We run spraying crews for growers whose fields are too wet, steep or small for a tractor.
We want our own electric spraying drone, a quadcopter, that two people can unload and put to work.

1. We expect to build 300 a year. It is a middle-priced product: it should cost less than the premium machines but last for seasons.
2. It carries 16 litres of spray, lays it in a strip 4 m wide from 2 m above the crop, and empties the tank within 6 minutes.
3. It hovers for 10 minutes at full weight on one battery.
4. It uses the packs we already charge: 44.4 V, 22 Ah, 182 x 210 x 64 mm, 5.3 kg, with plug and handle on one 182 x 64 mm end. Crews swap them without tools.
5. Ready to fly, with battery but no spray, it weighs 20 kg at most.
6. It travels in a van bay 1.25 m wide, under a shelf 700 mm up, and is made ready without tools.
7. Full thrust is at least 1.4 times the full weight. The structure bears twice the full weight, in flight and when landing on level ground.
8. Our 70 mm filling gun enters the tank with all covers on. Leftovers drain without tools.
9. The nozzles don't drip once spraying stops.
10. A nozzle survives a sideways knock of 50 N during loading.
11. It works in rain, spray and liquid fertiliser at up to 40 °C, and is rinsed daily.
12. A crew can change a broken arm at the field with hand tools, without soldering.
13. One plug cuts all power.

## Design

**Loads from the brief**

The pieces add up to about 22.0 kg with the battery, an estimate until the first machine is weighed. With 16 kg of spray that makes 38.0 kg.

- Hovering full: 38.0 x 9.81 / 4 = 93 N a rotor.
- Structure at twice full weight: 186 N a rotor and a foot, taken as 190 N.
- Energy: 44.4 V x 22 Ah = 977 Wh. Ten minutes allows 5,860 W.

**Decisions**

1. **34 inch propellers, because of the ten minutes.** An 864 mm disc has 0.586 m². At 93 N it needs about 750 W ideally, 1,163 W at the shaft and 1,333 W from the pack, so 5,330 W in all. Power goes inversely with diameter. A 28 inch propeller would need 5,330 x 864 / 711 = 6,480 W and last 9.0 minutes. A 40 inch one saves 15%, but needs about 4.4 N m a motor, beyond a 4 N m class, and, with the same gap between discs, arms about 107 mm longer, which would make the folded machine some 1,255 mm wide, just over the van bay. Motors on a 1,400 mm diagonal stand 990 mm apart, leaving 126 mm between discs.

2. **Fixed arms and folding blades.** With its blades folded inward the machine measures 2 x (760 + 20) x 0.707 = 1,103 mm across the tip lamps. It fits the van without arm hinges, which would add mass and play where bending is greatest. Each blade turns on an 8 mm shoulder screw between hub and top plate. At 3,800 rpm a blade pulls about 3.1 kN. The 3 mm plate takes just over half, 1.63 kN / (8 x 3) = 68 MPa in bearing.

3. **Direct drive.** An outrunner of 110 rpm per volt needs no gearbox in the spray.

| | Needed | Given |
|---|---|---|
| Hovering full, 2,980 rpm | 3.7 N m | 4 N m rated |
| Full throttle, 3,800 rpm | 6.0 N m | 7.6 N m peak |
| Supply to each arm | 30 A | 40 A plug |
| Battery plug | 120 A | 160 A |

 Thrust grows with speed squared: (3,800 / 2,980)² = 1.63 times the weight. Two 12 x 24 x 6 bearings carry each rotor; the lower one takes the lift.

4. **Arms that draw out.** Each is a 35 x 2.5 mm carbon tube bonded right through a 240 mm aluminium socket. Two split clamps, 57 mm apart, hold the socket between 3 mm plates. At the outer clamp's face 190 N x 428 mm = 81 N m, or 42 MPa if the tube bore it alone. The outer clamp takes 190 x 490 / 57 = 1,630 N, or 820 N on each M4 screw. A clocking screw through the socket into the tube keeps the motor upright. The clamp screws are reached through the upper plate, so the plate stays on.

5. **Carbon plates.** Aluminium would weigh roughly 0.8 kg more. It costs less and takes pressed-in nuts, but the 20 kg limit overrules both reasons. The nuts that hold the tank are bonded instead, by 15 mm flanges on top of the lower plate, where the tank's weight presses them on. A glass ply on each face keeps the carbon off the aluminium clamps, which it would corrode in the wet.

6. **Controllers at the arm tips.** They sit in an aluminium box under each motor, in the rotor's wash. Two supply leads at 30 A then run along the arm, where a central controller would need three phase leads at 43 A.

7. **One tank on the centreline, battery on its back.** Two side tanks could empty unevenly and leave up to 8 kg on one side. The tank hangs below the frame on four angles. Its filler stands ahead of the canopy. The pack lies on a tray on the tank's flat top and slides out rearward, with 24 mm below the leg couplers, so the electronics' cover stays shut. The tank holds about 20 litres to the brim, which leaves room for foam.

8. **Nozzles under the motors.** A 4 m boom would need folding for the van. A twin nozzle under each motor uses the arm as its boom and the wash to carry the spray down. The outer fans' axes lean 38°, so from 2 m they meet the crop 495 + 2,000 x tan 38° = 2,060 mm from the middle. Eight tips of 0.39 l/min pass 3.1 l/min, against the pump's 5. Spring-loaded diaphragm valves shut when pressure falls. With 50 N on a nozzle tip, the 16 x 1.5 mm stem sees about 46 MPa at its hose slot.

9. **Two bent tubes for legs.** Each 22 x 1.5 mm tube forms one side. At 190 N a foot the clamp sees 190 x 167 = 32 N m: 68 MPa in bending, about 75 with twist. The raised middle leaves four feet on the ground.

**Hoses and cables**

- Spray runs from tank through strainer, flow meter and pump to a manifold, then through a 6 x 4 mm hose in each arm.
- Two 8 AWG leads join pack and power board; two 12 AWG leads and a signal lead run in each arm.
- Each lead and hose that passes the lower plate has its own grommet; the arms' leads come in through the arm tubes.

**Making 300 a year**

- Tank: rotationally moulded HDPE, a closed hollow shape from a cheap tool. Threads are coarse and inserts are still brass.
- Canopy: vacuum-formed ASA, with draft and routed notches.
- Hub plates, hangers and tray: laser-cut aluminium, folded where needed, with wide holes for the tank's scatter.
- Arm sockets, motor bases, bells and shafts: turned. The motor pieces' fits, which must run true, are cut in one chucking or one grind.
- Motor mounts and leg clamps: sawn from extrusions, then drilled; the mounts are also milled.
- Legs: bent in the T4 temper, then aged to T6.
- Filler cap: moulded plain, its thread cut on a lathe, which spares an unscrewing tool.
- Nose housing: printed in nylon powder.
- Bought: frame plates routed to shape, arm tubes, blades, motor sets, controllers, nozzles, pump, avionics, fittings and screws.

**Assembly**

1. Bond the nuts to the lower plate, then fit grommets, lower clamps, manifold, nose unit, power board and most of the avionics to it.
2. Join the legs and clamp them underneath.
3. Build each motor on its controller box. Check its direction, since the phase plugs aren't keyed.
4. Bond tube to socket; add mount, lamp, stem and nozzle; thread leads and hose; solder the arm plug.
5. Lay in the arms, then fit upper clamps and plate. Set the clocking screws before tightening the clamps.
6. Hang the tank with pump, outlet and tray, and connect the hoses.
7. Fit battery, canopy and the balanced propellers, with the battery unplugged. Its plug goes in last, with everyone clear of the blades.

To change an arm, pull the battery plug, take off the canopy, unplug power and signal, release the hose, slacken four clamp screws, remove the clocking screw and pull.

**Check against the brief**

1. 300 a year: met; only the filler cap, its breather and the lamp lenses need injection or press moulds. Price: not costed. Lasting for seasons: not shown; fatigue of arms and hubs must be worked out.
2. 16 litres: met at 1 kg a litre; liquid fertiliser weighs up to about 1.3, or 4.8 kg more, so the buyer must say how much of it to carry. Emptying: met with 3 bar at the tips, 16 / 3.12 = 5.1 minutes; 2.2 bar would do. 4 m strip: to be tested in the rotors' wash, since the 65° fans aim over a third of the spray outside it; if the wash doesn't draw that in, the forks must lean less.
3. Ten minutes' hover: missed in practice. It is at most 11.0 minutes to a flat pack, and 8.8 with a fifth kept back. A tankful is gone well before that. Ten with that reserve needs 977 x 0.8 x 6 = 4,690 W. At 20 kg empty the machine would take 5,330 x (36 / 38.0)^1.5 = 4,920 W, and with 36 inch propellers 4,920 x 34 / 36 = 4,650 W; that passes by only 1%, and misses at 40 °C, where thinner air takes 4% more. Still larger propellers, the weight of the longer arms and the motors' torque must therefore be worked out, unless the buyer accepts 8.8, or 8.4 in that heat.
4. Existing pack, swapped by hand: met, with two straps and a plug, drawn as a QS9, which must be checked against the buyer's packs.
5. 20 kg: missed, at about 22.0 kg, even with carbon plates. Stiff arms and solid mounts cost the difference. The 2.0 kg too many is over half of what arms and mounts weigh, about 3.7 kg by the model's volumes, so legs, clamps and propeller hubs must give some of it too. Whether they can without losing strength or stiffness must still be worked out.
6. Van: met, 1,103 mm wide of 1,250 and 607 mm high of 700; blades unfold by hand.
7. Thrust: to be tested; 1.63 by calculation. Twice full weight: to be proof-loaded; the legs' 75 MPa is far below the 240 or so at yield, but plates, bonds and hangers must first be worked out.
8. Filling and draining: met for the tank, with an 80 mm opening for the 70 mm gun and a lever cock. Pump and arm hoses keep a little, which has to be sprayed out.
9. No drip: to be tested.
10. 50 N knock: met in the stem, 3 x 46 = 138 MPa at the slot's edge against about 240 at yield; the bought nozzle is to be tested.
11. Weather and chemicals: to be tested. Ammonium fertiliser attacks brass, so the arms' push-in fittings must become plastic or stainless, and the tank's inserts stainless.
12. Arm change: met, as a complete arm with its plug.
13. One plug: met, at the battery.

**Weak spots accepted**

- The motors hover full at 93% of their continuous torque; their maker must confirm that rating at 40 °C, or larger ones are needed.
- The arm's first bending mode is estimated near 60 Hz. Hovering stays at or below 50 Hz, but full throttle passes through it. Carbon plates are less stiff than aluminium ones of the same thickness, so the mode must be measured, and the arms stiffened or that speed barred.
- Full throttle draws about 280 A through the pack's 200 A fuse for seconds; this must be tried. If it opens in the air the machine falls, so the flight controller must cut the draw below 200 A well within the time the fuse's data sheet gives for 280 A; the current sensor for this isn't in the model yet. That leaves up to 1.63 x (200 / 280)^(2/3) = 1.3 times the weight to fly on. The time has still to be taken from the data sheet; if it's too short, full throttle must be capped lower, though not below 1.4 times the weight. That still draws about 280 x (1.4 / 1.63)^1.5 = 223 A, so a time limit stays, set by the fuse's time for 223 A.
- The 40 A rating of the arms' board sockets must be confirmed by their maker, since they carry 30 A throughout the hover.
- The outlet hangs 48 mm above the ground, so landing places must be clear of stubble.
- Twice full weight on a single foot would bend the leg.
- The tank has no baffles, so sloshing must be tried in flight.
- Changing a controller means unsoldering the arm plug.
- Losing one rotor means losing the machine. The flight controller must therefore fence each flight in, and the crew keep everyone so far outside the fence that a falling machine can't reach them; that distance has still to be worked out, and may leave field edges unsprayed.

The model that follows has neither the larger propellers nor the lighter arms, mounts, legs, clamps and hubs yet. The time limit for the fuse, the distance outside the fence and the 2.0 kg too many hold up its release, and so does the hover time unless the buyer accepts 8.8 minutes, or 8.4 at 40 °C.

design.py (build123d, millimetres) builds the pieces and their assembly, and ends with product, the parts list, where each made piece names the folder of its shop programs. Its other words: bodies: what moves as one, the first standing still; joins: how the copies of a body hold; joints: a tree, each at 0 in the pose drawn; stops: copies that meet at the end of a range; springs: their two ends; cables: drawn only; order: each copy with the way it comes from, and how far; show: about six seconds of the product at work; bends: pressed aside as the other moves; carries: the load of its use; yearly: how many are made in a year; spec: the ratings, loads, sizes and flows of such a product; drives: what moves each axis; tools: tool points with their payload; balances: it walks, flies, swims or balances. Part 1 of 4:

FILE: design.py
"""Crop-spraying quadcopter, 16 litres. The filler points to -y."""

import functools
import math

from build123d import *


# Layout. Heights on the airframe count from the arm axes.
ARM_Z = 490
MOTOR_R = 700
ARM_ANGLES = (45, 135, 225, 315)
ROTOR_ANGLES = (-6, 98, 0, 32)
CLEAR = {3: 3.4, 4: 4.5, 5: 5.5, 6: 6.6}  # clearance holes
PITCH = {3: 0.5, 4: 0.7, 5: 0.8, 6: 1}
G18, G14 = (9.73, 0.907), (13.157, 1.337)  # G1/8 and G1/4 ports: major diameter, pitch
BLOCK_TAP, DECK_TAP, STEM_TAP, MOUNT_TAP, FLOOR_TAP, MANIFOLD_TAP = 7.5, 8.5, 8.5, 10.5, 8, 10.5  # depths of blind threads
GLUE = 0.3  # play of a bonded tube: its own tolerance and a glue line

# Canopy
CORNER, NOSE, WAIST = (185, 225), (64, 192), 180
RIM_Z, EAVE_Z, RIDGE = -31, 32, (82, -97, 102)
CANOPY_WALL, CANOPY_DRAFT, CREASE_R, EAVE_R = 1.6, 3, 7, 4
NOTCH_D, ARM_NOTCH, NOSE_NOTCH = 48, (296, 23), (199, 12, 70)  # the notches' middles, the height of their top edges, the nose's straight
CANOPY_SCREW_Y, CANOPY_SCREW_Z = 100, -11
BLOCK = (12, 10, 20)  # canopy block

# Centre frame
PLATE_T = 3
DECK = 25  # the plates' inner faces lie this far above and below the arm axes
PLATE_INSET, PLATE_ROUND = 4, 6
SPONGE, SPONGE_GAP = 3, 2.2  # the strips that seal the canopy; what they are squeezed to
TOP_WAIST, TOP_OPENING = 135, 154  # the power board tilts out through the opening, and a hand reaches the plugs
CLAMP_RS = (210, 267)
CLAMP_W, CLAMP_T, CLAMP_BOLT, DECK_BOLT, SPLIT = 60, 10, 25, 16.5, 0.5
HEAD_HOLE = 7.5  # clears the head of an M4 cap screw
HOSE_SLOT, SLOT_LIP = (122, 28, 12), (1.2, 1.2)  # radius, length, width; how far an oval grommet laps, how thick
BATTERY_PADS, LEAD_GROMMET = [(-9, 52), (9, 52)], (11, 6.5, 15)  # places; hole, bore, flange. Each grommet fits its one lead
SPRAY_LEADS, SPRAY_GROMMET = [(135, -55), (135, -69)], (8, 4.5, 10.5)
AERIAL_AT, AERIAL_GROMMET = (-135, 60), (6, 3, 8)

ROOT_R, ROOT_L, ROOT_D, ROOT_NOSE_D, ROOT_TAPER = 200, 240, 44, 38, 65
ROOT_SEAT_D, CLOCK_D = 40, 4.1  # a screw in the inner clamp enters socket and tube, and sets the motor upright
TUBE_D, TUBE_WALL = 35, 2.5  # it runs through the whole socket, which lifts the arm's first mode above the hovering speed
SEAL_CORNERS, SEAL_T = [(26, 28), (-26, 24.5), (-26, -24.5), (26, -28)], 3  # wider below, as the canopy's corner is
SEAL_BORE, SEAL_R, SOFT_ROUND = 43.5, 283, 3
TUBE_SLOT = (555, 28, 10)  # hose outlet: radius, length, width

# Motor mount; x counts outward from the motor's axis
MOUNT_X = (-45, 50)
MOUNT_W, SADDLE_TOP, CAP_FLANGE, CAP_BELLY, CAP_PAD, CAP_BELLY_W, CAP_PAD_L = 53, 19, -16, -25, -32, 26, 50
MOUNT_MID = sum(MOUNT_X) / 2
MOUNT_BOLTS = [(MOUNT_MID + sx * 30, sy * 22) for sx in (-1, 1) for sy in (-1, 1)]
FLUTES = [(MOUNT_MID + x, s * MOUNT_W / 2) for s in (-1, 1) for x in (-37, -22.5, 22.5, 37)]
FLUTE_D, FLUTE_TOP = 6, 10
SADDLE_POCKET, SADDLE_POCKET_X, SADDLE_ROOF = (34, 46, 7), -3, 3  # lightens the saddle between its bolts
CABLE_HOLE, CABLE_SLEEVE, SLEEVE_Z = (25, 20.5), (18, 21, 11), 12  # x, diameter; the sleeve that lines it passes the power leads before their plug is soldered on
LAMP_SCREW_X, LAMP_TAB, TAB_SCREW_X = 43, (22, 24, 4), 33
BOX_X, BOX_W, BOX_TOP, BOX_WALL, BOX_ROOF, BOX_CORNER, FLOOR_T = (-85, MOUNT_X[1]), 52, 44, 2.5, 4, 3, 1.5
BOX_Z = SADDLE_TOP + FLOOR_T
BOX_BOSS, BOX_INNER_R, COUNTERSINK, PILOT_SEAT = 4.2, 3.5, 9.2, (30.1, 2)
FLOOR_SCREWS = [(-80.5, -21.5), (-80.5, 21.5)]
PHASE_AT, PHASE_GROMMET, PHASE_D = (37, 7.5), (14, 16, 1.5), 4.5  # the hole passes the plugs one by one; hole, flange, its thickness
PHASE_LEADS, PHASE_BEND = 3, 3 * PHASE_D  # from the middle of the grommet; radius of their turn up to it
PHASE_PLUG = (7.5, 8, 6, 11)  # 6 mm bullet: sleeved cup and its length, pin and its length
PHASE_SOCKETS = [(7.5, 33), (12.5, 27), (2.5, 27)]  # y and z in the controller's end
ESC, ESC_X = (80, 34, 17.5), 1  # size, outer end; two foam pads press it against the roof
SINK, SINK_FINS, SINK_FIN, SINK_BASE, SINK_X = (26, 44, 9), 9, 1.6, 2, -84
LAMP_D, LAMP_L, LAMP_SPIGOT, LAMP_CUP, LAMP_FLOOR, LAMP_WAY = 40, 10, 13, 32, 2, 18
LAMP_BOARD_D, BOARD_T, LENS_L, LENS_WALL = 31, 1.6, 12, 2
LENS_FLAT, LENS_DRAFT = 0.6, 0.6  # a flat on its underside keeps the stub of its gate off the cup, and the glue fills it
LAMP_PLUG = (6, 9, 5, 4.2)  # length, width, height, pitch

# Motor
MOTOR_D, RING_WALL, RING_Z = 104, 1.5, (50, 73)
STATOR_D, STATOR_Z, STATOR_SEAT, SLOTS, POLES, MAGNET = 96, (54, 70), 34, 36, 42, (2, 6)
STATOR_BORE, CARRIER_WALL = 63, 2
BASE_D, BASE_T, BASE_PILOT, BASE_PCD, BASE_TOP, BASE_WAY = 56, 6, (30, 1.5), 42, 75, 21
BEARING, BEARING_ZS, BEARING_SEAT = (12, 24, 6), (46, BASE_TOP - 6), 24.03  # 6901, set with retaining compound
WAVE = (12.2, 18, 0.2, 0.8)  # wave washer: bore, outside, sheet, working height
BELL_Z, BELL_RIM, BELL_TOP, BELL_BOSS = BASE_TOP + WAVE[3], 80, 86, 38
WINDOWS, WINDOW_RS, WINDOW_ANGLE, WINDOW_ROUND = 6, (26, 45), 40, 4.5
SHAFT_END, SHAFT_HEAD, SHAFT_PRESS = 43.5, (16, 2), 0.04  # a ground seat in a reamed bore
CIRCLIP = (11.5, 1.1, 1)  # DIN 471 12 x 1: groove diameter, groove width, ring

# Propeller, with catalogue blades; heights of the blade count from the middle of its eye
PROP_D, PIVOT, EYE_D, EYE_T, NECK_L, FOLD = 864, 32, 36, 11, 18, 91
PIN, PIN_PLAY = (8, 25, 13, 5.5, 11), 0.03  # ISO 7379 8 x 25, M6: shoulder and its length, head and its height, thread's length
BUSH = (8.1, 12)  # moulded into the blade's eye; it turns on the shoulder
WASHER, DISC = (8.2, 24, 1), (8.2, 16, 0.4, 0.65)  # PTFE washers and two disc springs, 0.9 high when free, give the blade its drag
PIN_WASHER, PIN_NUT = (6.4, 12, 1.6), (6, 10, 7)
HUB, HUB_ROUND, HUB_BLOCK, HUB_BORE, HUB_PCD, HUB_PLATE_T = (94, EYE_D), 16, 27.4, 16.1, 28, 3
HUB_TOP = BELL_TOP + PIN[1] - HUB_PLATE_T  # the nut's washer bears on the shoulder's end, flush with the hub's underside
HUB_SEAT = HUB_TOP - EYE_T - 2 * WASHER[2] - 2 * DISC[3]
BLADE_Z, BLADE_DRAFT = HUB_SEAT + WASHER[2] + EYE_T / 2, 1
BLADE_ROWS = [  # from the pivot; leading and trailing edge; their heights; thickness; thickness at the edges
    (NECK_L, EYE_D / 2, -EYE_D / 2, 0, 0, EYE_T, EYE_T),
    (30, 18, -19, 0.5, -1, 9, 7),
    (48, 19, -27, 2.5, -7, 7, 2.5),
    (74, 22, -43, 4, -16, 6, 1),
    (106, 25, -51, 4.5, -19, 5.8, 0.8),
    (154, 25, -47, 4, -15, 5.6, 0.8),
    (209, 23, -40, 3, -10, 5, 0.8),
    (269, 19, -33, 2, -7, 4.2, 0.8),
    (324, 16, -26, 1, -5, 3.3, 0.8),
    (369, 12, -20, 0, -3.5, 2.4, 0.8),
    (390, 7, -17, 0, -2.5, 2, 0.8),
    (PROP_D / 2 - PIVOT, -2, -14, -0.7, -2, 1.4, 0.8),
]

# Nozzle stem
STEM_D, STEM_WALL, STEM_TOP, STEM_SLOT = 16, 1.5, -49, (-103, 16, 7)
STEM_FLANGE, STEM_SLEEVE, STEM_SCREW, STEM_WAY = (38, 5), (23, 20, -93), 14.5, 14
STEM_PIN, STEM_PIN_Z = (3, STEM_SLEEVE[1]), -85  # clocks the tube and backs up its bond
STEM_HOLE_D, STEM_HOLES = 3.2, (45, 135, 225, 315)  # a nozzle's two screws take the pair that sets its fork across the line of flight
# Nozzle, a catalogue unit
NOZZLE_Z = -150
SOCKET_D, SOCKET_Z, SOCKET_PLAY, SOCKET_SCREW, COLUMN_D = 21, (16, 30), 0.2, (12.5, 24), 11  # screws: radius of their seats, height
COLLET = (12, 31)  # the push-in inlet inside the stem: diameter, top
FEED_D, FEED_Z, SEAT_D, SEAT_BORE, CHAMBER_D = 3, 5.8, 8, 3.6, 16
VALVE_THREAD, VALVE_Y = (22, 1.5), (11, 23)
HEAD_THREAD, HEAD_Z, HEAD_KEY, HEAD_WAY = (20, 1.5), (-30, -17), (12, 10, 5), 5  # the fork's keyed spigot: diameter, across flats, length
DIAPHRAGM, VALVE_CAP_D, VALVE_CAP_Y, VALVE_LIFT = (19.6, 1, 4), 27, (14, 38), 1  # diameter, thickness, hole
VALVE_CAP_SEAT, VALVE_CAP_L = VALVE_Y[1] + 0.8 * DIAPHRAGM[1] - VALVE_CAP_Y[0], VALVE_CAP_Y[1] - VALVE_CAP_Y[0]
BUTTON, PLUNGER = (9, 1.2), (15.4, 3, 3)  # the button leaves 3.5 mm of diaphragm free all round; spring seat, its back face, pin
SPRING = (1, 14.5)  # wire, outside; 6 N at rest, so that the valve opens at 0.7 bar
FORK_Z, FORK_ANGLE, FORK_L, FORK_BORE, FORK_D, FORK_BALL = -39, 38, 36, 3.5, 14, (22, -47)
HEAD_FLANGE, HEAD_NUT = (18.4, 2), (25, -36, -19)  # union nut: diameter, from, to
HEAD_SEAL, TIP_SEAL, SEAL_GAP = (12.2, 18, 1.5), (9, 16, 1.5), 1.2
TIP, TIP_FLATS = (15, 2, 12, 7), 10  # flat-fan tip: flange, its thickness, body, its length; the flats lie along its slit
BAYONET = (17, 3, 10.5, 6)  # spigot, lugs, their reach, their distance from the end
TIP_CAP_D, TIP_CAP_GRIP, TIP_CAP_FLOOR, TIP_CAP_WING = 25, 12, 2.5, 35
TIP_CAP_SEAT = TIP_CAP_GRIP + SEAL_GAP + TIP[1]

# Landing gear
LEG_D, LEG_WALL, LEG_BEND = 22, 1.5, 55
LEG_Y, LEG_Z, LEG_X, FOOT_Y = 168, -44, 267, 312
FOOT_Z = LEG_D / 2 - ARM_Z
LEG_HALF = [(1, LEG_Y, LEG_Z), (150, LEG_Y, LEG_Z), (LEG_X, FOOT_Y, -259), (LEG_X, FOOT_Y, FOOT_Z), (LEG_X, 150, FOOT_Z), (LEG_X, 52, -422)]
LEG_PATH = [*LEG_HALF, *[(x, -y, z) for x, y, z in LEG_HALF[::-1]]]
LEG_CLAMP, LEG_CLAMP_X, LEG_CLAMP_BOLT = (22, 44, -LEG_Z - DECK - PLATE_T), 100, 16.5
COUPLER, COUPLER_BORE, COUPLER_BOLT = (28, 70), 22.3, 20

# Tank; heights count from its flat top
TANK_Z, TANK_WALL, TANK_ROUND, TAIL_ROUND = -152, 3, 24, 14
TANK_HALF, TAIL_HALF = 118, 108
BELLY, BELLY_ANGLE, BELLY_L = (-42, -222), 36, 166
BELLY_TOP = (BELLY[0] - BELLY_L * math.cos(math.radians(BELLY_ANGLE)), BELLY[1] + BELLY_L * math.sin(math.radians(BELLY_ANGLE)))
BOW = [(28, -287, 12), (28, -281, -28)]
KEEL = [(36, y, z) for y, z in (BELLY_TOP, BELLY, (0, BELLY[1]), (70, -212), (125, -130), (125, -95))]
FLANK = [(TANK_HALF - TANK_ROUND, y, z) for y, z in ((-140, -16), (-136, -75), (-80, -125), (-30, -152), (18, -158), (18, -58))]
TAIL = [(-135, 0), (-40, -154), (326, -142), (282, 0)]
NECK_AT, NECK_TILT, NECK_D, NECK_OPENING, CHIN = (0, -274, 63), 14, 96, 80, (108, 56)
SUMP_Y, SUMP_Z, SUMP_D, SUMP_OPENING = -25, -263, 38, 24
# Moulded, 1.5 turns each: major diameter, pitch, root, crest's width, the cap's play for the moulding's scatter
NECK_THREAD, SUMP_THREAD = (100, 6, NECK_D, 1.6, 0.6), (41, 4, SUMP_D, 1, 0.3)
NECK_START, SUMP_START, RIDGE_FLANK, FLANK_GAP = -15.5, 5.5, 15, 0.1
RUN_OUT = 35  # the caps' threads end in cones of this slope, which reach past their roots and leave them blunt
INSERT_L, INSERT_WALL, INSERT_THREAD = 9.5, 1.5, 8.5  # closed at the inner end
# Hangers are angles: a strap on the tank, a web across the machine, and a foot; holes and slots take up 1% of the tank's sizes
HANGER_T, HANGER_EDGE, HANGER_WEB, HANGER_ROUND = 3, 10, 14, 4  # from the screws to the free edge and to the web
WEB_TOP, WEB_LOW, WEB_TAPER = 43, 15, (14, 100)  # its widths, and the depths between which it narrows
HANGER_BOLTS, HANGER_HOLE, HANGER_SLOT, HANGER_WASHER = (16, 34), 8, 8.5, (5.3, 15, 2)
FRONT_HANGER, REAR_HANGER = (TANK_HALF, -120, (-35, -65)), (TAIL_HALF, 134, (-35, -120))  # x, y, heights of the screws
CAP_D, CAP_H, CAP_WALL, CAP_TURNS, GASKET_T, GASKET_GAP = 106, 22, 3, 2.25, 2, 1.6
GASKET_D, CAP_RELIEF, VENT_D, VENT_Y = 97.6, (101.6, 7), 8, -34  # the thread's relief: diameter, depth
PEG_D, PEG_BARB, PEG_BORE, BREATHER_D, TETHER = 8.6, 9.6, 4, 1.6, (6, 2)  # the soft pegs are tight in the cap's holes
OUTLET_D, OUTLET_GRIP, OUTLET_LIP, OUTLET_FLUTES = 48, 12, 3, (8, 6, 25.5, 11)  # a union nut; its flutes: count, diameter, radius, length
OUTLET_BODY, OUTLET_FLANGE, OUTLET_END, OUTLET_BORE = 34, (38.2, 3), -27, 14
OUTLET_PORT, OUTLET_FLAT, OUTLET_FLAT_TOP = -18, 15, -8.5
OUTLET_RELIEF = (42, -0.5, 3.5)  # diameter, from, to
SWITCH_THREAD, THIMBLE = (12, 1), (20, 32, 0.8)  # the strainer stands up out of the sediment: diameter, height, wall
COCK = (14, 24, 14, 8)  # drain cock: across flats, length, place and diameter of its plug
OUTLET_PORTS = [((1, 0, 0), G14), ((0, 1, 0), G18), ((0, -1, 0), SWITCH_THREAD)]

# Battery
BATTERY, BATTERY_Y, BATTERY_ROUND = (182, 210, 64), 45, 3
TRAY_T, TRAY_L, TRAY_PAD, TRAY_LIP, TRAY_END = 1.5, 246, 2.5, (60, 10), BATTERY[1] / 2 + 2
TRAY_RAMP = (101, 30, 12, 9)  # the rear lip is a ridge, over which the pack slides on a bend: start, slope, length up, length down
TRAY_SCREWS, TRAY_SLOT, TRAY_WASHER = [(sx * 55, sy * 114) for sx in (-1, 1) for sy in (-1, 1)], (8, 5.5), (4.3, 12, 1.6)
STRAP, STRAP_Y, CUSHION_X = (25, 1.5), 55, 71
BATTERY_SOCKET, BATTERY_PLUG = (55, BATTERY[1] / 2 + 14, 48), (35, 30, 16)  # the mouth, on the pack's rear face
SOLDER_CUP = 4  # from the mouth to where the leads end in the plug
HANDLE = (110, 36, 20, 2, 8)  # a webbing loop on that face: width, reach, height, thickness, above the underside

# Pump and lines; the pump's y runs up the belly, its z away from it
PUMP_UP, PUMP_FOOT, PUMP_AXIS, PUMP_MOTOR, PUMP_HEAD, PUMP_PORT = 95, (76, 65, 3), 28, (46, 58), (46, 58, 44), (32, 30)
PUMP_SCREWS = [(x, y) for x in (-30, 30) for y in (-35, 10)]
PUMP_HOLE, PUMP_WASHER = 5.8, TRAY_WASHER  # wide holes under heavy washers take up the scatter of the tank's inserts
MANIFOLD, MANIFOLD_ROUND, MANIFOLD_Z, MANIFOLD_SCREW, MANIFOLD_WAY, PORT_L = (40, 22), 3, -39, 19, 5, 8
ARM_HOSE, MAIN_HOSE, SUCTION_HOSE = (6, 4), (8, 5), (12, 8)
HOSE_Z, HOSE_KNEE, HOSE_DROP, ARM_BEND, UNION_R, UNION = -11, 548, 32, 30, 638, (13, 40)
SUCTION_X, METER_L, ELBOW_X = 100, 64, -92
JUNCTION, JUNCTION_AT, JUNCTION_LEAN = (22, 95), (138, -175, -242), -15
HARNESS_D, HARNESS_TIE_Z, LEAD_D, TIE, TIE_HEAD = 15, -140, 6.5, (4.8, 1.3), (8, 5.6)  # a cable tie's strap and head

# Nose unit; y counts inward from its face
NOSE_Y, NOSE_BOX, NOSE_FACE, NOSE_LAMP_X, NOSE_AXIS = -198, (112, 22, 36), 6, 34, -7
NOSE_SCREWS, CAMERA_SCREW, CAMERA_FLANGE = [(-51, 16), (51, 16)], 12.5, 2

# Electronics
STANDOFF = 10
BOARD_Z, BOARD_HALF, BOARD_CORNER = STANDOFF - DECK, 66, 72
BOARD_HOLES = [(24, 57), (-57, 24), (-24, -57), (57, -24)]
XT90, XT30, XT30_YS = (27.1, 20.8, 10.4, 10.9), (13, 10.4, 5.4, 5), (-6, 12)  # length, width, height, pitch
XT90_PINS, XT30_PINS = 56.6, 52  # from the board's middle
XT90_HOLE, XT90_MOUTH = 3.8, 24.6  # XT90PW: holes for its pins; from the pins to its mouth
ARM_LEADS = 7.2  # between the two power leads in an arm
PAD, PAD_GAP = (40, 30, 3), 2  # adhesive foam; what it is squeezed to under the battery and the motor controllers
CONTROLLER, CONTROLLER_PORTS, SIGNAL_PLUG = (48, 72, 16), (-27, -9, 9, 27), (14, 8, 4)
POWER_MODULE, POWER_MODULE_AT = (44, 34, 14), (138, 12)
RECEIVER, RECEIVER_AT = (46, 36, 13), (-132, 0)
PUCK, PUCK_AT = (54, 15), (0, -102)

UP, DOWN = (Align.CENTER, Align.CENTER, Align.MIN), (Align.CENTER, Align.CENTER, Align.MAX)
OUT, FLIP, AFT = Rot(0, 90, 0), Rot(180, 0, 0), Rot(-90, 0, 0)  # turn z to +x, to -z, to +y
CUT = Mode.SUBTRACT


def tan(degrees):
    return math.tan(math.radians(degrees))


def polar(radius, angle):
    return radius * math.cos(math.radians(angle)), radius * math.sin(math.radians(angle))


def bolt_circle(diameter):
    return [polar(diameter / 2, angle) for angle in (45, 135, 225, 315)]


def facing(at, way):
    return Plane(at, z_dir=way).location


def half_section(points, plane=Plane.XZ):
    """The outline of a round piece, as (radius, height) points."""
    with BuildSketch(plane) as section:
        Polygon(*points, align=None)
    return section.sketch


def tapped_hole(d, depth):
    """A blind thread that goes down from z = 0, with three pitches of tap drill below it."""
    core, floor = (d - PITCH[d]) / 2, -depth - 3 * PITCH[d]
    with BuildPart() as hole:
        revolve(half_section([(0, 0), (d / 2, 0), (d / 2, -depth), (core, -depth), (core, floor), (0, floor)]), Axis.Z)
    return hole.part


# Places
BODY = Pos(0, 0, ARM_Z)
ARMS = [BODY * Rot(0, 0, angle) for angle in ARM_ANGLES]
MOUNTS = [arm * Pos(MOTOR_R, 0, 0) for arm in ARMS]
ROTORS = [Pos(mount.position) * Rot(0, 0, angle) for mount, angle in zip(MOUNTS, ROTOR_ANGLES)]
BLADES = [rotor * Rot(0, 0, angle) * Pos(PIVOT, 0, BLADE_Z) for rotor in ROTORS for angle in (0, 180)]
NOZZLES = [Pos(mount.position) * Pos(0, 0, NOZZLE_Z) * Rot(0, 0, 180 * (mount.position.Y > 0)) for mount in MOUNTS]
FORKS = [Pos(0, 0, FORK_Z) * Rot(0, 180 + side * FORK_ANGLE, 0) for side in (-1, 1)]
TANK = BODY * Pos(0, 0, TANK_Z)
NECK = Location(NECK_AT, (NECK_TILT, 0, 0))
PUMP = Pos(0, *BELLY) * Rot(180 - BELLY_ANGLE, 0, 0) * Pos(0, PUMP_UP, TANK_ROUND)
OUTLET = TANK * Pos(0, SUMP_Y, SUMP_Z)
TRAY = TANK * Pos(0, BATTERY_Y, TRAY_PAD)
NOSE_UNIT = BODY * Pos(0, NOSE_Y, 0)
BOARD = BODY * Pos(0, 0, BOARD_Z + BOARD_T)
HANGER_HOLES = [facing((s * x, y, z), (s, 0, 0)) for x, y, heights in (FRONT_HANGER, REAR_HANGER) for s in (-1, 1) for z in heights]
HANGERS = [BODY * Pos(s * x, y, -DECK - PLATE_T) * Rot(0, 0, 90 - 90 * s) for x, y, _ in (FRONT_HANGER, REAR_HANGER) for s in (1, -1)]
HANGER_FEET = [(s * (x + out), y) for x, y, _ in (FRONT_HANGER, REAR_HANGER) for s in (-1, 1) for out in HANGER_BOLTS]
CLAMP_HOLES = [(r, s * CLAMP_BOLT) for r in CLAMP_RS for s in (-1, 1)]
DECK_HOLES = [(r, s * DECK_BOLT) for r in CLAMP_RS for s in (-1, 1)]
PHASES = [polar(PHASE_LEADS, angle) for angle in (0, 120, 240)]
LEG_CLAMPS = [(sx * LEG_CLAMP_X, sy * LEG_Y) for sx in (-1, 1) for sy in (-1, 1)]
LEG_HOLES = [(x, y + s * LEG_CLAMP_BOLT) for x, y in LEG_CLAMPS for s in (-1, 1)]
MANIFOLD_HOLES = [(-MANIFOLD_SCREW, 0), (MANIFOLD_SCREW, 0)]
MANIFOLD_TAPS = [(*polar(s * MANIFOLD_SCREW, -ARM_ANGLES[0]), MANIFOLD[1] / 2) for s in (-1, 1)]
WALL_ANGLE = math.degrees(math.atan2(CORNER[1] - WAIST, CORNER[0]))
WALL_X = WAIST + CANOPY_SCREW_Y * tan(WALL_ANGLE)
# On the inside of the canopy's side walls, x pointing out through them
WALL_SEATS = [
    Rot(0, 0, turn) * Pos(WALL_X, s * CANOPY_SCREW_Y, CANOPY_SCREW_Z) * Rot(0, 0, -s * WALL_ANGLE) * Pos(-CANOPY_WALL - (CANOPY_SCREW_Z - RIM_Z) * tan(CANOPY_DRAFT), 0, 0)
    for turn in (0, 180)
    for s in (-1, 1)
]
WALL_NORMAL = Rot(0, 90 - CANOPY_DRAFT, 0)
BLOCK_FOOT = (-BLOCK[0] / 2, 0, -DECK - CANOPY_SCREW_Z)


def bow_inserts():
    """Spare inserts on the two bow facets of the tank."""
    for s in (-1, 1):
        a, b, c = (Vector(s * x, y, z) for x, y, z in (FLANK[0], FLANK[1], BOW[0]))
        normal = (b - a).cross(c - a).normalized() * -s
        yield facing(a * 0.5 + b * 0.15 + c * 0.35 + normal * TANK_ROUND, normal)


M5_INSERTS = HANGER_HOLES
M4_INSERTS = [
    *[PUMP * Pos(x, y, 0) for x, y in PUMP_SCREWS],
    *[Pos(x, BATTERY_Y + y, TRAY_PAD) for x, y in TRAY_SCREWS],
    *bow_inserts(),
]


# Canopy and centre frame


def canopy_plan():
    a, b = CORNER
    half = [(NOSE[0], -NOSE[1]), (a, -b), (b, -a), (WAIST, 0), (b, a), (a, b), NOSE]
    return [*half, *[(-x, y) for x, y in half[::-1]]]


@functools.cache
def canopy_form(inset):
    """The canopy as a solid, `inset` under its skin: a hipped roof on hollowed walls."""
    a, b = CORNER
    with BuildPart() as hip:
        eaves = [(sx * x, sy * y, z) for sx in (1, -1) for sy in (1, -1) for x, y in ((a + 4, b + 8), (b + 8, a + 4)) for z in (EAVE_Z - CREASE_R - 3, RIM_Z - 60)]
        ConvexPolyhedron([*eaves, *[(s * RIDGE[0], RIDGE[1], RIDGE[2] - CREASE_R) for s in (1, -1)]], align=None)
        offset(amount=CREASE_R - inset)
    with BuildPart() as form:
        with BuildSketch(Plane.XY.offset(RIM_Z - 20)):
            Polygon(*canopy_plan(), align=None)
            offset(amount=20 * tan(CANOPY_DRAFT) - inset, kind=Kind.INTERSECTION)
        extrude(amount=RIDGE[2] - RIM_Z + 30, taper=CANOPY_DRAFT)
        fillet(form.edges().filter_by(lambda edge: edge.bounding_box().size.Z > 1), CREASE_R - inset)
        add(hip.part, mode=Mode.INTERSECT)
        walls = form.faces().filter_by(lambda face: abs(face.normal_at().Z) < 0.1)
        fillet([edge for edge in walls.edges() if edge.bounding_box().min.Z > 0], EAVE_R - inset)
    return form.part


def make_canopy():
    with BuildPart() as canopy:
        add(canopy_form(0))
        add(canopy_form(CANOPY_WALL), mode=CUT)
        split(bisect_by=Plane.XY.offset(RIM_Z))
        with Locations((0, 0, ARM_NOTCH[1])), PolarLocations(ARM_NOTCH[0], 4, ARM_ANGLES[0]):
            Cylinder(NOTCH_D / 2, 60, align=DOWN, mode=CUT)
        with BuildSketch(Plane.XY.offset(NOSE_NOTCH[1])):
            with Locations((0, -NOSE_NOTCH[0])):
                SlotCenterToCenter(NOSE_NOTCH[2], NOTCH_D)
        extrude(amount=-60, mode=CUT)
        with Locations(*[seat * WALL_NORMAL for seat in WALL_SEATS]):
            Cylinder(CLEAR[3] / 2, 10, mode=CUT)
    return canopy.part


def make_canopy_block():
    length, width, height = BLOCK
    foot = BLOCK_FOOT[2]
    with BuildPart() as block:
        with BuildSketch(Plane.XZ):
            Polygon((-length, foot), (-foot * tan(CANOPY_DRAFT), foot), (-(foot + height) * tan(CANOPY_DRAFT), foot + height), (-length, foot + height), align=None)
        extrude(amount=width / 2, both=True)
        with Locations(WALL_NORMAL):
            Cylinder(1.5, 3 * length, mode=CUT)  # M3
        with Locations(Pos(BLOCK_FOOT) * FLIP):
            add(tapped_hole(3, BLOCK_TAP), mode=CUT)
    return block.part


def plate_outline():
    with BuildSketch() as outline:
        Polygon(*canopy_plan(), align=None)
        offset(amount=-PLATE_INSET, kind=Kind.INTERSECTION)
        fillet(outline.vertices(), PLATE_ROUND)
    return outline.sketch


def make_lower_plate():
    with BuildPart() as plate:
        with BuildSketch():
            add(plate_outline())
            with PolarLocations(HOSE_SLOT[0], 4, ARM_ANGLES[0]):
                SlotOverall(*HOSE_SLOT[1:], mode=CUT)
            with PolarLocations(0, 4, ARM_ANGLES[0]), Locations(*CLAMP_HOLES):
                Circle(CLEAR[4] / 2, mode=CUT)
            with Locations(*LEG_HOLES, *MANIFOLD_HOLES):
                Circle(CLEAR[4] / 2, mode=CUT)
            with Locations(*BOARD_HOLES, *[(x, NOSE_Y + y) for x, y in NOSE_SCREWS], *[tuple((seat * Pos(BLOCK_FOOT)).position)[:2] for seat in WALL_SEATS]):
                Circle(CLEAR[3] / 2, mode=CUT)
            with Locations(*HANGER_FEET):
                Circle(6.4 / 2, mode=CUT)  # M5 bonded nuts
            for places, grommet in ((BATTERY_PADS, LEAD_GROMMET), (SPRAY_LEADS, SPRAY_GROMMET), ([AERIAL_AT], AERIAL_GROMMET)):
                with Locations(*places):
                    Circle(grommet[0] / 2, mode=CUT)
        extrude(amount=PLATE_T)
    return plate.part


def make_upper_plate():
    reach, half = CLAMP_RS[1] + CLAMP_T / 2 + 1, CLAMP_W / 2 + 2
    lobe = [(reach, -half), (reach, half), (CLAMP_RS[0] - CLAMP_T, half + 4), polar(TOP_WAIST, 45)]
    lobe.insert(0, (lobe[2][0], -lobe[2][1]))
    with BuildPart() as plate:
        with BuildSketch() as outline:
            Polygon(*[Vector(point).rotate(Axis.Z, angle) for angle in ARM_ANGLES for point in lobe], align=None)
            fillet(outline.vertices(), PLATE_ROUND)
            Circle(TOP_OPENING / 2, mode=CUT)
            with PolarLocations(0, 4, ARM_ANGLES[0]):
                with Locations(*DECK_HOLES, (CLAMP_RS[0], 0)):
                    Circle(CLEAR[4] / 2, mode=CUT)
                with Locations(*CLAMP_HOLES):
                    Circle(HEAD_HOLE / 2, mode=CUT)
        extrude(amount=PLATE_T)
    return plate.part


def clamp_outline():
    """Half a clamp, lying flat: its back is at y = DECK."""
    with BuildSketch() as outline:
        with Locations((0, SPLIT)):
            Rectangle(CLAMP_W, DECK - SPLIT, align=(Align.CENTER, Align.MIN))
        chamfer(outline.vertices(), 0.8)
        Circle(ROOT_SEAT_D / 2, mode=CUT)
        chamfer(outline.vertices().filter_by(lambda v: abs(v.X) < CLAMP_BOLT), 0.5)
    return outline.sketch


def make_lower_clamp():
    with BuildPart() as clamp:
        extrude(clamp_outline(), amount=CLAMP_T / 2, both=True)
        with Locations(*[Pos(s * CLAMP_BOLT, DECK, 0) * AFT for s in (-1, 1)]):
            Cylinder(2, DECK, align=DOWN, mode=CUT)  # M4, used from both sides
    return clamp.part


def make_upper_clamp():
    with BuildPart() as clamp:
        extrude(clamp_outline(), amount=CLAMP_T / 2, both=True)
        with Locations(*[Pos(s * CLAMP_BOLT, DECK, 0) * AFT for s in (-1, 1)]):
            Cylinder(CLEAR[4] / 2, DECK, align=DOWN, mode=CUT)
        with Locations(*[Pos(s * DECK_BOLT, DECK, 0) * AFT for s in (-1, 1)]):
            add(tapped_hole(4, DECK_TAP), mode=CUT)
        with Locations(Pos(0, DECK, 0) * AFT):
            Cylinder(2, DECK, align=DOWN, mode=CUT)  # M4, for the screw that clocks the arm
    return clamp.part


def nose_outline():
    width, _, height = NOSE_BOX
    with BuildSketch(Plane.XZ) as outline:
        with Locations((0, (RIM_Z + height - DECK) / 2)):
            RectangleRounded(width, height - DECK - RIM_Z, 4)
    return outline.sketch


def make_nose_housing():
    width, depth, height = NOSE_BOX
    with BuildPart() as housing:
        extrude(nose_outline(), amount=-depth)
        chamfer(housing.faces().sort_by(Axis.Y)[0].edges(), 2)
        with Locations((0, PLATE_INSET - NOSE[1] - NOSE_Y - SPONGE_GAP, -DECK)):
            Box(width, depth, 10, align=(Align.CENTER, Align.MIN, Align.MAX), mode=CUT)  # rests on the lower plate, against its rim seal
        with BuildSketch(Plane.XZ.offset(-NOSE_FACE)):
            with Locations((0, NOSE_AXIS)):
                RectangleRounded(width - 20, height - 5, 3)
        extrude(amount=-depth, mode=CUT)
        with Locations(Pos(0, 0, NOSE_AXIS) * AFT):
            Cylinder(7.3, NOSE_FACE, align=UP, mode=CUT)
            with Locations((-NOSE_LAMP_X, 0), (NOSE_LAMP_X, 0)):
                Cylinder(5.3, NOSE_FACE, align=UP, mode=CUT)
            with Locations((-CAMERA_SCREW, 0, NOSE_FACE), (CAMERA_SCREW, 0, NOSE_FACE)):
                Cylinder(0.85, NOSE_FACE - 1, align=DOWN, mode=CUT)
        with Locations(*[(x, y, -DECK) for x, y in NOSE_SCREWS]):
            Cylinder(1.15, 10, align=UP, mode=CUT)
    return housing.part


def make_power_board():
    with BuildPart() as board:
        with BuildSketch():
            Rectangle(2 * BOARD_HALF, 2 * BOARD_HALF)
            Rectangle(2 * BOARD_CORNER, 2 * BOARD_CORNER, rotation=45, mode=Mode.INTERSECT)
            with Locations(*BOARD_HOLES):
                Circle(1.6, mode=CUT)
            with Locations(*BATTERY_PADS):
                Circle(2.2, mode=CUT)
            with PolarLocations(XT90_PINS, 4, ARM_ANGLES[0]), GridLocations(0, XT90[3], 1, 2):
                Circle(XT90_HOLE / 2, mode=CUT)
            with Locations(*[(XT30_PINS, y) for y in XT30_YS]), GridLocations(0, XT30[3], 1, 2):
                Circle(0.95, mode=CUT)
        extrude(amount=BOARD_T)
    return board.part


def make_foam_pad():
    with BuildPart() as pad:
        with BuildSketch():
            RectangleRounded(*PAD[:2], SOFT_ROUND)
        extrude(amount=PAD[2])
    return pad.part


# Arm and motor mount


def root_outside():
    """It slides into its clamps up to the cone."""
    r, seat, nose, stop = ROOT_D / 2, ROOT_SEAT_D / 2, ROOT_NOSE_D / 2, CLAMP_RS[1] + CLAMP_T / 2 - ROOT_R
    return [(seat - 0.8, 0), (seat, 0.8), (seat, stop), (r, stop + 2 * (r - seat)), (r, ROOT_L - ROOT_TAPER), (nose, ROOT_L - 0.4), (nose - 0.4, ROOT_L)]


def root_inside():
    bore = (TUBE_D + GLUE) / 2
    return [(bore + 0.4, ROOT_L), (bore, ROOT_L - 0.4), (bore, 0.4), (bore + 0.4, 0)]


def make_arm_socket():
    with BuildPart() as socket:
        revolve(half_section(root_outside() + root_inside()), Axis.Z)
        with Locations(Pos(0, 0, CLAMP_RS[0] - ROOT_R) * OUT):
            Cylinder(CLOCK_D / 2, ROOT_D, align=DOWN, mode=CUT)
    return socket.part


def make_arm_tube():
    """Stock carbon tube along x, with the motor's axis at x = 0."""
    with BuildPart() as tube:
        with BuildSketch(Plane.YZ.offset(ROOT_R - MOTOR_R)):
            Circle(TUBE_D / 2)
            Circle(TUBE_D / 2 - TUBE_WALL, mode=CUT)
        extrude(amount=MOTOR_R + MOUNT_X[1] - ROOT_R)
        for x, d in (CABLE_HOLE, (CLAMP_RS[0] - MOTOR_R, CLOCK_D)):
            with Locations((x, 0, 0)):
                Cylinder(d / 2, TUBE_D, align=UP, mode=CUT)
        with BuildSketch():
            with Locations((TUBE_SLOT[0] - MOTOR_R, 0)):
                SlotOverall(*TUBE_SLOT[1:])
            with Locations((LAMP_SCREW_X, 0)):
                Circle(CLOCK_D / 2)
        extrude(amount=-TUBE_D, mode=CUT)
    return tube.part


def make_arm_seal():
    with BuildPart() as seal:
        with BuildSketch() as outline:
            Polygon(*SEAL_CORNERS, align=None)
            fillet(outline.vertices(), SOFT_ROUND)
            Circle(SEAL_BORE / 2, mode=CUT)
        extrude(amount=SEAL_T)
    return seal.part


def saddle_section():
    with BuildSketch() as section:
        with Locations((0, SPLIT)):
            Rectangle(MOUNT_W, SADDLE_TOP - SPLIT, align=(Align.CENTER, Align.MIN))
        Circle(TUBE_D / 2, mode=CUT)
        fillet(section.vertices(), 0.6)
    return section.sketch


def cap_section():
    with BuildSketch() as section:
        half = [(MOUNT_W / 2, -SPLIT), (MOUNT_W / 2, CAP_FLANGE), (CAP_BELLY_W / 2 + 4, CAP_FLANGE), (CAP_BELLY_W / 2, CAP_BELLY + 2), (CAP_BELLY_W / 2, CAP_PAD)]
        Polygon(*half, *[(-y, z) for y, z in half[::-1]], align=None)
        Circle(TUBE_D / 2, mode=CUT)
        fillet(section.vertices(), 0.6)
    return section.sketch


def saddle_pocket():
    with BuildSketch() as pocket:
        with Locations((SADDLE_POCKET_X, 0)):
            RectangleRounded(*SADDLE_POCKET)
    return pocket.sketch


def make_mount_saddle():
    with BuildPart() as saddle:
        extrude(Plane.YZ.offset(MOUNT_X[0]) * saddle_section(), amount=MOUNT_X[1] - MOUNT_X[0], dir=(1, 0, 0))
        extrude(saddle_pocket(), amount=SADDLE_TOP - SADDLE_ROOF, mode=CUT)
        with Locations(*MOUNT_BOLTS):
            Cylinder(CLEAR[4] / 2, SADDLE_TOP, align=UP, mode=CUT)
        with Locations(*FLUTES):
            Cylinder(FLUTE_D / 2, FLUTE_TOP, align=UP, mode=CUT)
        with Locations((CABLE_HOLE[0], 0)):
            Cylinder(CABLE_HOLE[1] / 2, SADDLE_TOP, align=UP, mode=CUT)
    return saddle.part


def make_mount_cap():
    with BuildPart() as cap:
        extrude(Plane.YZ.offset(MOUNT_X[0]) * cap_section(), amount=MOUNT_X[1] - MOUNT_X[0], dir=(1, 0, 0))
        with Locations(*[(s * (CAP_PAD_L + MOUNT_W) / 2, 0, CAP_BELLY) for s in (-1, 1)]):
            Box(MOUNT_W, MOUNT_W, CAP_BELLY - CAP_PAD, align=DOWN, mode=CUT)  # leaves the pad for the stem
        with Locations(*MOUNT_BOLTS, (LAMP_SCREW_X, 0)):
            Cylinder(CLEAR[4] / 2, -CAP_PAD, align=DOWN, mode=CUT)
        with Locations(*FLUTES):
            Cylinder(FLUTE_D / 2, -CAP_PAD, align=DOWN, mode=CUT)
        with Locations(*[Pos(s * STEM_SCREW, 0, CAP_PAD) * FLIP for s in (-1, 1)]):
            add(tapped_hole(3, STEM_TAP), mode=CUT)
        with Locations((TAB_SCREW_X, 0)):
            Cylinder(1.5, -CAP_PAD, align=DOWN, mode=CUT)  # M3
    return cap.part


def box_outline():
    with BuildSketch() as outline:
        with Locations((sum(BOX_X) / 2, 0)):
            RectangleRounded(BOX_X[1] - BOX_X[0], BOX_W, BOX_CORNER)
    return outline.sketch


def box_pocket():
    with BuildSketch() as pocket:
        with Locations((sum(BOX_X) / 2, 0)):
            Rectangle(BOX_X[1] - BOX_X[0] - 2 * BOX_WALL, BOX_W - 2 * BOX_WALL)
        with Locations(*MOUNT_BOLTS, *FLOOR_SCREWS):
            Circle(BOX_BOSS, mode=CUT)
        fillet(pocket.vertices().filter_by(lambda v: min(math.dist((v.X, v.Y), boss) for boss in MOUNT_BOLTS + FLOOR_SCREWS) < BOX_BOSS + 0.01 or v.X > ESC_X), BOX_INNER_R)
    return pocket.sketch


def make_drive_housing():
    """Open below; the motor stands on its roof."""
    with BuildPart() as housing:
        extrude(Plane.XY.offset(BOX_Z) * box_outline(), amount=BOX_TOP - BOX_Z)
        extrude(Plane.XY.offset(BOX_Z) * box_pocket(), amount=BOX_TOP - BOX_ROOF - BOX_Z, dir=(0, 0, 1), mode=CUT)
        with Locations((0, 0, BOX_TOP)):
            Cylinder(PILOT_SEAT[0] / 2, PILOT_SEAT[1], align=DOWN, mode=CUT)
            with Locations(PHASE_AT):
                Cylinder(PHASE_GROMMET[0] / 2, BOX_ROOF, align=DOWN, mode=CUT)
        with Locations(*[Pos(x, y, BOX_TOP - BOX_ROOF) * FLIP for x, y in bolt_circle(BASE_PCD)]):
            Cylinder(CLEAR[4] / 2, BOX_ROOF, align=DOWN, mode=CUT)
            Cone(CLEAR[4] / 2, COUNTERSINK / 2, (COUNTERSINK - CLEAR[4]) / 2, align=DOWN, mode=CUT)  # for ISO 10642 M4
        with Locations(*[Pos(x, y, BOX_Z) * FLIP for x, y in MOUNT_BOLTS]):
            add(tapped_hole(4, MOUNT_TAP), mode=CUT)
        with Locations(*[Pos(x, y, BOX_Z) * FLIP for x, y in FLOOR_SCREWS]):
            add(tapped_hole(3, FLOOR_TAP), mode=CUT)
    return housing.part


def make_housing_floor():
    with BuildPart() as floor:
        with BuildSketch():
            add(box_outline())
            with Locations(*MOUNT_BOLTS):
                Circle(CLEAR[4] / 2, mode=CUT)
            with Locations(*FLOOR_SCREWS):
                Circle(CLEAR[3] / 2, mode=CUT)
            with Locations((CABLE_HOLE[0], 0)):
                Circle(CABLE_HOLE[1] / 2, mode=CUT)
        extrude(amount=FLOOR_T)
    return floor.part


def sink_section():
    _, width, height = SINK
    with BuildSketch() as section:
        Rectangle(width, SINK_BASE, align=(Align.CENTER, Align.MIN))
        with GridLocations((width - SINK_FIN) / (SINK_FINS - 1), 0, SINK_FINS, 1):
            Rectangle(SINK_FIN, height, align=(Align.CENTER, Align.MIN))
        fillet(section.vertices(), 0.5)
    return section.sketch


def make_heat_sink():
    with BuildPart() as sink:
        extrude(Plane.YZ * sink_section(), amount=SINK[0], dir=(1, 0, 0))
    return sink.part


def lamp_outside():
    spigot, r = TUBE_D / 2 - TUBE_WALL - 0.15, LAMP_D / 2
    return [(spigot - 0.8, -LAMP_SPIGOT), (spigot, 0.8 - LAMP_SPIGOT), (spigot, 0), (r - 0.5, 0), (r, 0.5), (r, LAMP_L - 1.5), (r - 1.5, LAMP_L)]


def lamp_inside():
    cup = LAMP_CUP / 2
    return [(cup + 0.5, LAMP_L), (cup, LAMP_L - 0.5), (cup, LAMP_FLOOR), (LAMP_WAY / 2, LAMP_FLOOR), (LAMP_WAY / 2, -LAMP_SPIGOT)]


def make_lamp_body():
    with BuildPart() as body:
        revolve(half_section(lamp_outside() + lamp_inside()), Axis.Z)
        with Locations(Pos(0, 0, LAMP_SCREW_X - MOUNT_X[1]) * OUT):
            Cylinder(2, LAMP_D, align=UP, mode=CUT)  # M4: keys lamp, tube and mount together
    return body.part


def make_lamp_tab():
    length, width, thick = LAMP_TAB
    with BuildPart() as tab:
        with BuildSketch():
            with Locations((MOUNT_X[1] - length / 2, 0)):
                RectangleRounded(length, width, 3)
            with Locations((LAMP_SCREW_X, 0)):
                Circle(HEAD_HOLE / 2, mode=CUT)  # it lies round the key screw's head
            with Locations((TAB_SCREW_X, 0)):
                Circle(CLEAR[3] / 2, mode=CUT)
        extrude(amount=thick)
    return tab.part


def make_lamp_board():
    with BuildPart() as board:
        Cylinder(LAMP_BOARD_D / 2, BOARD_T, align=UP)
    return board.part


def make_lamp_lens():
    r = LAMP_CUP / 2 - 0.05
    with BuildPart() as lens:
        with BuildSketch(Plane.XZ) as section:
            Polygon((r, 0), (r - LENS_L * tan(LENS_DRAFT), LENS_L), (0, LENS_L), (0, LENS_L - LENS_WALL), (r - LENS_WALL - 0.2, LENS_L - LENS_WALL), (r - LENS_WALL, 0), align=None)
            fillet(section.vertices().group_by(Axis.Y)[-1].sort_by(Axis.X)[-1], 5)
            fillet(section.vertices().filter_by(lambda v: v.X > 1 and abs(v.Y - LENS_L + LENS_WALL) < 0.01), 5 - LENS_WALL)
        revolve(axis=Axis.Z)
        split(bisect_by=Plane((r - LENS_FLAT, 0, 0), z_dir=(1, 0, tan(LENS_DRAFT))), keep=Keep.BOTTOM)
    return lens.part


# Motor and propeller


def base_outside():
    foot, flange, seat, pilot = BOX_TOP, BASE_D / 2, STATOR_SEAT / 2 - 0.02, BASE_PILOT[0] / 2
    low, high = foot - BASE_PILOT[1], foot + BASE_T
    return [(pilot - 0.4, low), (pilot, low + 0.4), (pilot, foot), (flange - 0.5, foot), (flange, foot + 0.5), (flange, high - 0.5), (flange - 0.5, high),
            (seat + 1.2, high), (seat + 1.2, STATOR_Z[0]), (seat, STATOR_Z[0]), (seat, BASE_TOP - 0.8), (seat - 0.8, BASE_TOP)]


def base_inside():
    r, way, low, shoulder = BEARING_SEAT / 2, BASE_WAY / 2, BOX_TOP - BASE_PILOT[1], BEARING_ZS[0] + BEARING[2]
    return [(r + 0.4, BASE_TOP), (r, BASE_TOP - 0.4), (r, BEARING_ZS[1]), (way, BEARING_ZS[1]), (way, shoulder), (r, shoulder), (r, low + 0.4), (r + 0.4, low)]


def make_motor_base():
    with BuildPart() as base:
        revolve(half_section(base_outside() + base_inside()), Axis.Z)
        with Locations(*[(x, y, BOX_TOP) for x, y in bolt_circle(BASE_PCD)]):
            Cylinder(2, BASE_T, align=UP, mode=CUT)  # M4
    return base.part


def bell_outside():
    r, spigot, boss = MOTOR_D / 2, MOTOR_D / 2 - RING_WALL - 0.03, BELL_BOSS / 2
    return [(spigot - 0.4, STATOR_Z[1] + 0.2), (spigot, STATOR_Z[1] + 0.6), (spigot, RING_Z[1]), (r, RING_Z[1]), (r, BELL_RIM - 1), (r - 1, BELL_RIM),
            (boss + 3, BELL_RIM + 1), (boss, BELL_TOP - 2), (boss, BELL_TOP)]


def bell_inside():
    bore, cup = BEARING[0] / 2, STATOR_D / 2 + 0.5
    return [(bore + 0.4, BELL_TOP), (bore, BELL_TOP - 0.4), (bore, BELL_Z), (cup, BELL_Z), (cup, STATOR_Z[1] + 0.2)]


def bell_window():
    with BuildSketch() as window:
        Polygon((0, 0), polar(MOTOR_D, -WINDOW_ANGLE / 2), polar(MOTOR_D, WINDOW_ANGLE / 2), align=None)
        Circle(WINDOW_RS[1], mode=Mode.INTERSECT)
        Circle(WINDOW_RS[0], mode=CUT)
        fillet(window.vertices().filter_by(lambda v: abs(v.Y) > 1), WINDOW_ROUND)
    return window.sketch


def make_motor_bell():
    with BuildPart() as bell:
        revolve(half_section(bell_outside() + bell_inside()), Axis.Z)
        with BuildSketch(Plane.XY.offset(BELL_Z)):
            with PolarLocations(0, WINDOWS):
                add(bell_window())
            with Locations(*bolt_circle(HUB_PCD)):
                Circle(2)  # M4
        extrude(amount=BELL_TOP - BELL_Z, mode=CUT)
    return bell.part


def shaft_outside():
    r, head, groove, seat = BEARING[0] / 2, SHAFT_HEAD[0] / 2, CIRCLIP[0] / 2, (BEARING[0] + SHAFT_PRESS) / 2
    clip, top = BEARING_ZS[0], BELL_TOP + SHAFT_HEAD[1]
    return [(r - 0.4, SHAFT_END), (r, SHAFT_END + 0.4), (r, clip - CIRCLIP[1]), (groove, clip - CIRCLIP[1]), (groove, clip), (r, clip),
            (r, BELL_Z), (seat, BELL_Z + 0.5), (seat, BELL_TOP), (head, BELL_TOP), (head, top - 0.4), (head - 0.4, top)]

def make_motor_shaft():
    outside = shaft_outside()
    with BuildPart() as shaft:
        revolve(half_section([(0, outside[0][1]), *outside, (0, outside[-1][1])]), Axis.Z)
    return shaft.part


def hub_outline():
    with BuildSketch() as outline:
        RectangleRounded(*HUB, HUB_ROUND)
    return outline.sketch


def make_propeller_hub():
    with BuildPart() as hub:
        extrude(Plane.XY.offset(BELL_TOP) * hub_outline(), amount=HUB_SEAT - BELL_TOP)
        with Locations((0, 0, HUB_SEAT)):
            Box(HUB_BLOCK, HUB[1], HUB_TOP - HUB_SEAT, align=UP)  # spaces the plate and stops the blades
        with Locations((0, 0, BELL_TOP)):
            Cylinder(HUB_BORE / 2, HUB_TOP - BELL_TOP, align=UP, mode=CUT)
            with Locations(*bolt_circle(HUB_PCD)):
                Cylinder(CLEAR[4] / 2, HUB_TOP - BELL_TOP, align=UP, mode=CUT)
            with Locations((-PIVOT, 0), (PIVOT, 0)):
                Cylinder(PIN[0] / 2, HUB_SEAT - BELL_TOP, align=UP, mode=CUT)
    return hub.part


def make_hub_plate():
    with BuildPart() as plate:
        with BuildSketch():
            add(hub_outline())
            with Locations(*bolt_circle(HUB_PCD)):
                Circle(CLEAR[4] / 2, mode=CUT)
            with Locations((-PIVOT, 0), (PIVOT, 0)):
                Circle(PIN[0] / 2, mode=CUT)
        extrude(amount=HUB_PLATE_T)
    return plate.part


def aerofoil(row, hand):
    """Points of the upper and of the lower face at one row, from the leading edge back."""
    x, lead, trail, lead_z, trail_z, thick, edge = row
    camber = 0.035 * (lead - trail) * (1 - edge / thick)
    upper, lower = [], []
    for s, fullness in ((0, 0), (0.06, 0.52), (0.16, 0.86), (0.32, 1), (0.55, 0.82), (0.8, 0.42), (1, 0)):
        y, z = lead + (trail - lead) * s, lead_z + (trail_z - lead_z) * s + camber * 4 * s * (1 - s)
        half = (edge + (thick - edge) * fullness) / 2
        upper.append(Vector(x, hand * (y + (2 * s - 1) * edge * tan(BLADE_DRAFT)), z + half))
        lower.append(Vector(x, hand * y, z - half))
    return upper, lower


@functools.cache
def blade_form():
    with BuildPart() as blade:
        sections = []
        for row in BLADE_ROWS:
            upper, lower = aerofoil(row, 1)
            with BuildLine() as section:
                Spline(*upper)
                Line(upper[-1], lower[-1])
                Spline(*lower[::-1])
                Line(lower[0], upper[0])
            sections.append(Face(section.wire()))
        loft(sections)
        eyes = []
        for z, r in ((-EYE_T / 2, EYE_D / 2), (EYE_T / 2, EYE_D / 2 - EYE_T * tan(BLADE_DRAFT))):
            with BuildLine(Plane.XY.offset(z)) as eye:
                Polyline((0, r), (NECK_L, r), (NECK_L, -r), (0, -r))
                ThreePointArc((0, -r), (-r, 0), (0, r))
            eyes.append(Face(eye.wire()))
        loft(eyes, ruled=True)
    return blade.part


@functools.cache
def make_ccw_blade():
    """Solid. At 3800 rpm it pulls 3.1 kN on 260 mm2 of eye: 12 MPa, and 39 at the bush."""
    with BuildPart() as blade:
        add(blade_form())
        Cylinder(BUSH[1] / 2, EYE_T, mode=CUT)
    return blade.part


def make_cw_blade():
    with BuildPart() as blade:
        mirror(make_ccw_blade(), about=Plane.XZ)
    return blade.part


# Nozzle


def stem_socket_outside():
    flange, under = STEM_FLANGE[0] / 2, CAP_PAD - STEM_FLANGE[1]
    collar, sleeve, end = STEM_SLEEVE[0] / 2, STEM_SLEEVE[1] / 2, STEM_SLEEVE[2]
    return [(sleeve - 0.5, end), (sleeve, end + 0.5), (sleeve, STEM_TOP - 4), (collar, under - 6), (collar, under), (flange - 0.5, under), (flange, under + 0.5), (flange, CAP_PAD)]


def stem_socket_inside():
    bore, end = (STEM_D + GLUE) / 2, STEM_SLEEVE[2]
    return [(STEM_WAY / 2, CAP_PAD), (STEM_WAY / 2, STEM_TOP), (bore, STEM_TOP), (bore, end + 0.4), (bore + 0.4, end)]


def make_stem_socket():
    with BuildPart() as socket:
        revolve(half_section(stem_socket_outside() + stem_socket_inside()), Axis.Z)
        with Locations((-STEM_SCREW, 0, CAP_PAD), (STEM_SCREW, 0, CAP_PAD)):
            Cylinder(CLEAR[3] / 2, STEM_FLANGE[1], align=DOWN, mode=CUT)
        with Locations(Pos(0, 0, STEM_PIN_Z) * AFT):
            Cylinder(STEM_PIN[0] / 2, STEM_FLANGE[0], mode=CUT)
    return socket.part


def make_stem_tube():
    with BuildPart() as tube:
        with BuildSketch(Plane.XY.offset(NOZZLE_Z + SOCKET_Z[0])):
            Circle(STEM_D / 2)
            Circle(STEM_D / 2 - STEM_WALL, mode=CUT)
        extrude(amount=STEM_TOP - NOZZLE_Z - SOCKET_Z[0])
        with BuildSketch(Plane.YZ):
            with Locations((0, STEM_SLOT[0])):
                SlotOverall(*STEM_SLOT[1:], rotation=90)  # the hose comes in here
        extrude(amount=-STEM_D, mode=CUT)
        with Locations(Pos(0, 0, STEM_PIN_Z) * AFT):
            Cylinder(STEM_PIN[0] / 2, 2 * STEM_D, mode=CUT)
        with Locations(*[Pos(0, 0, NOZZLE_Z + SOCKET_SCREW[1]) * Rot(0, 0, angle) * OUT for angle in STEM_HOLES]):
            Cylinder(STEM_HOLE_D / 2, STEM_D, align=UP, mode=CUT)
    return tube.part


def flatted(d, across):
    """A circle with two flats that lie along x."""
    with BuildSketch() as outline:
        Circle(d / 2)
        Rectangle(2 * d, across, mode=Mode.INTERSECT)
    return outline.sketch


def make_nozzle_body():
    """An anti-drip body: the spray comes down into a ring, lifts the plunger off the seat, and leaves through its middle."""
    column, socket, thread, (floor, top) = COLUMN_D / 2, SOCKET_D / 2, HEAD_THREAD[0] / 2, SOCKET_Z
    seat, collet, hose_r, face = (STEM_D + SOCKET_PLAY) / 2, COLLET[0] / 2, ARM_HOSE[0] / 2, VALVE_Y[1] - BUTTON[1]
    screws = [Pos(0, 0, SOCKET_SCREW[1]) * Rot(0, s * 90, 0) for s in (-1, 1)]
    with BuildPart() as body:
        revolve(half_section([(0, HEAD_Z[0]), (thread, HEAD_Z[0]), (thread, HEAD_Z[1]), (column, HEAD_Z[1] + 0.5), (column, floor - 3.5), (socket, floor - 3), (socket, top), (0, top)]), Axis.Z)
        with Locations(*screws):
            Cylinder(3.5, SOCKET_SCREW[0], align=UP)
        with BuildSketch(Plane.XZ):
            with Locations((0, FEED_Z / 2 - 0.2)):
                Ellipse(4.6, FEED_Z + 1.6)
        extrude(amount=-VALVE_Y[0] - 1)
        with Locations(Pos(0, VALVE_Y[0], 0) * AFT):
            Cylinder(VALVE_THREAD[0] / 2, VALVE_Y[1] - VALVE_Y[0], align=UP)
        with BuildSketch(Plane.YZ):
            Polygon((0, HEAD_Z[1] - 1), (1 - thread, HEAD_Z[1] - 1), (1 - thread, floor - 1), (0, floor - 1), align=None)  # rib
        extrude(amount=1.2, both=True)
        with Locations(*screws):
            Cylinder(1.5, SOCKET_SCREW[0], align=UP, mode=CUT)  # M3
        revolve(half_section([(0, floor), (seat, floor), (seat, top - 0.5), (seat + 0.5, top), (0, top)]), Axis.Z, mode=CUT)
        revolve(half_section([(0, floor), (collet, floor), (collet, COLLET[1] - 1), (collet - 1, COLLET[1]), (0, COLLET[1])]), Axis.Z)
        revolve(half_section([(0, FEED_Z - 1.6), (FEED_D / 2, FEED_Z - 1.6), (FEED_D / 2, floor + 1), (hose_r, floor + 1), (hose_r, COLLET[1] - 1.5), (hose_r + 1.5, COLLET[1]), (0, COLLET[1])]), Axis.Z, mode=CUT)
        with Locations((0, 0, 2.1)):
            Cylinder(2, 2.1 - HEAD_Z[0], align=DOWN, mode=CUT)
        extrude(Plane.XY.offset(HEAD_Z[0]) * flatted(HEAD_KEY[0] + 0.2, HEAD_KEY[1] + 0.2), amount=HEAD_KEY[2] + 1, dir=(0, 0, 1), mode=CUT)
        with BuildSketch():
            Polygon((0, 0), (SEAT_BORE / 2, 0), (SEAT_BORE / 2, face), (SEAT_D / 2, face), (SEAT_D / 2, VALVE_Y[0] + 3), (CHAMBER_D / 2, VALVE_Y[0] + 3), (CHAMBER_D / 2, VALVE_Y[1]), (0, VALVE_Y[1]), align=None)
        revolve(axis=Axis.Y, mode=CUT)
        with Locations(Pos(0, 0, FEED_Z) * AFT):
            Cylinder(FEED_D / 2 - 0.1, VALVE_Y[0] + 4, align=UP, mode=CUT)
    return body.part


def make_valve_cap():
    """Along z from its mouth."""
    r, chamber, shoulder, length = VALVE_CAP_D / 2, CHAMBER_D / 2, VALVE_CAP_SEAT, VALVE_CAP_L
    with BuildPart() as cap:
        Cone(r, r - 0.25, shoulder + 2.5, align=UP)
        Cone(chamber + 2.8, chamber + 2.3, length, align=UP)
        with BuildSketch():
            with PolarLocations(r - 1.5, 8):
                Rectangle(6, 2.6)
        extrude(amount=length - 4, taper=1)
        Cylinder(VALVE_THREAD[0] / 2, shoulder, align=UP, mode=CUT)
        Cylinder(chamber, length - 2, align=UP, mode=CUT)
        with Locations((chamber / 2, 0)):
            Cylinder(0.8, length, align=UP, mode=CUT)  # vents the spring's room
    return cap.part


def spring_length():
    return VALVE_CAP_Y[1] - 2 - VALVE_Y[1] - DIAPHRAGM[1] - PLUNGER[1]
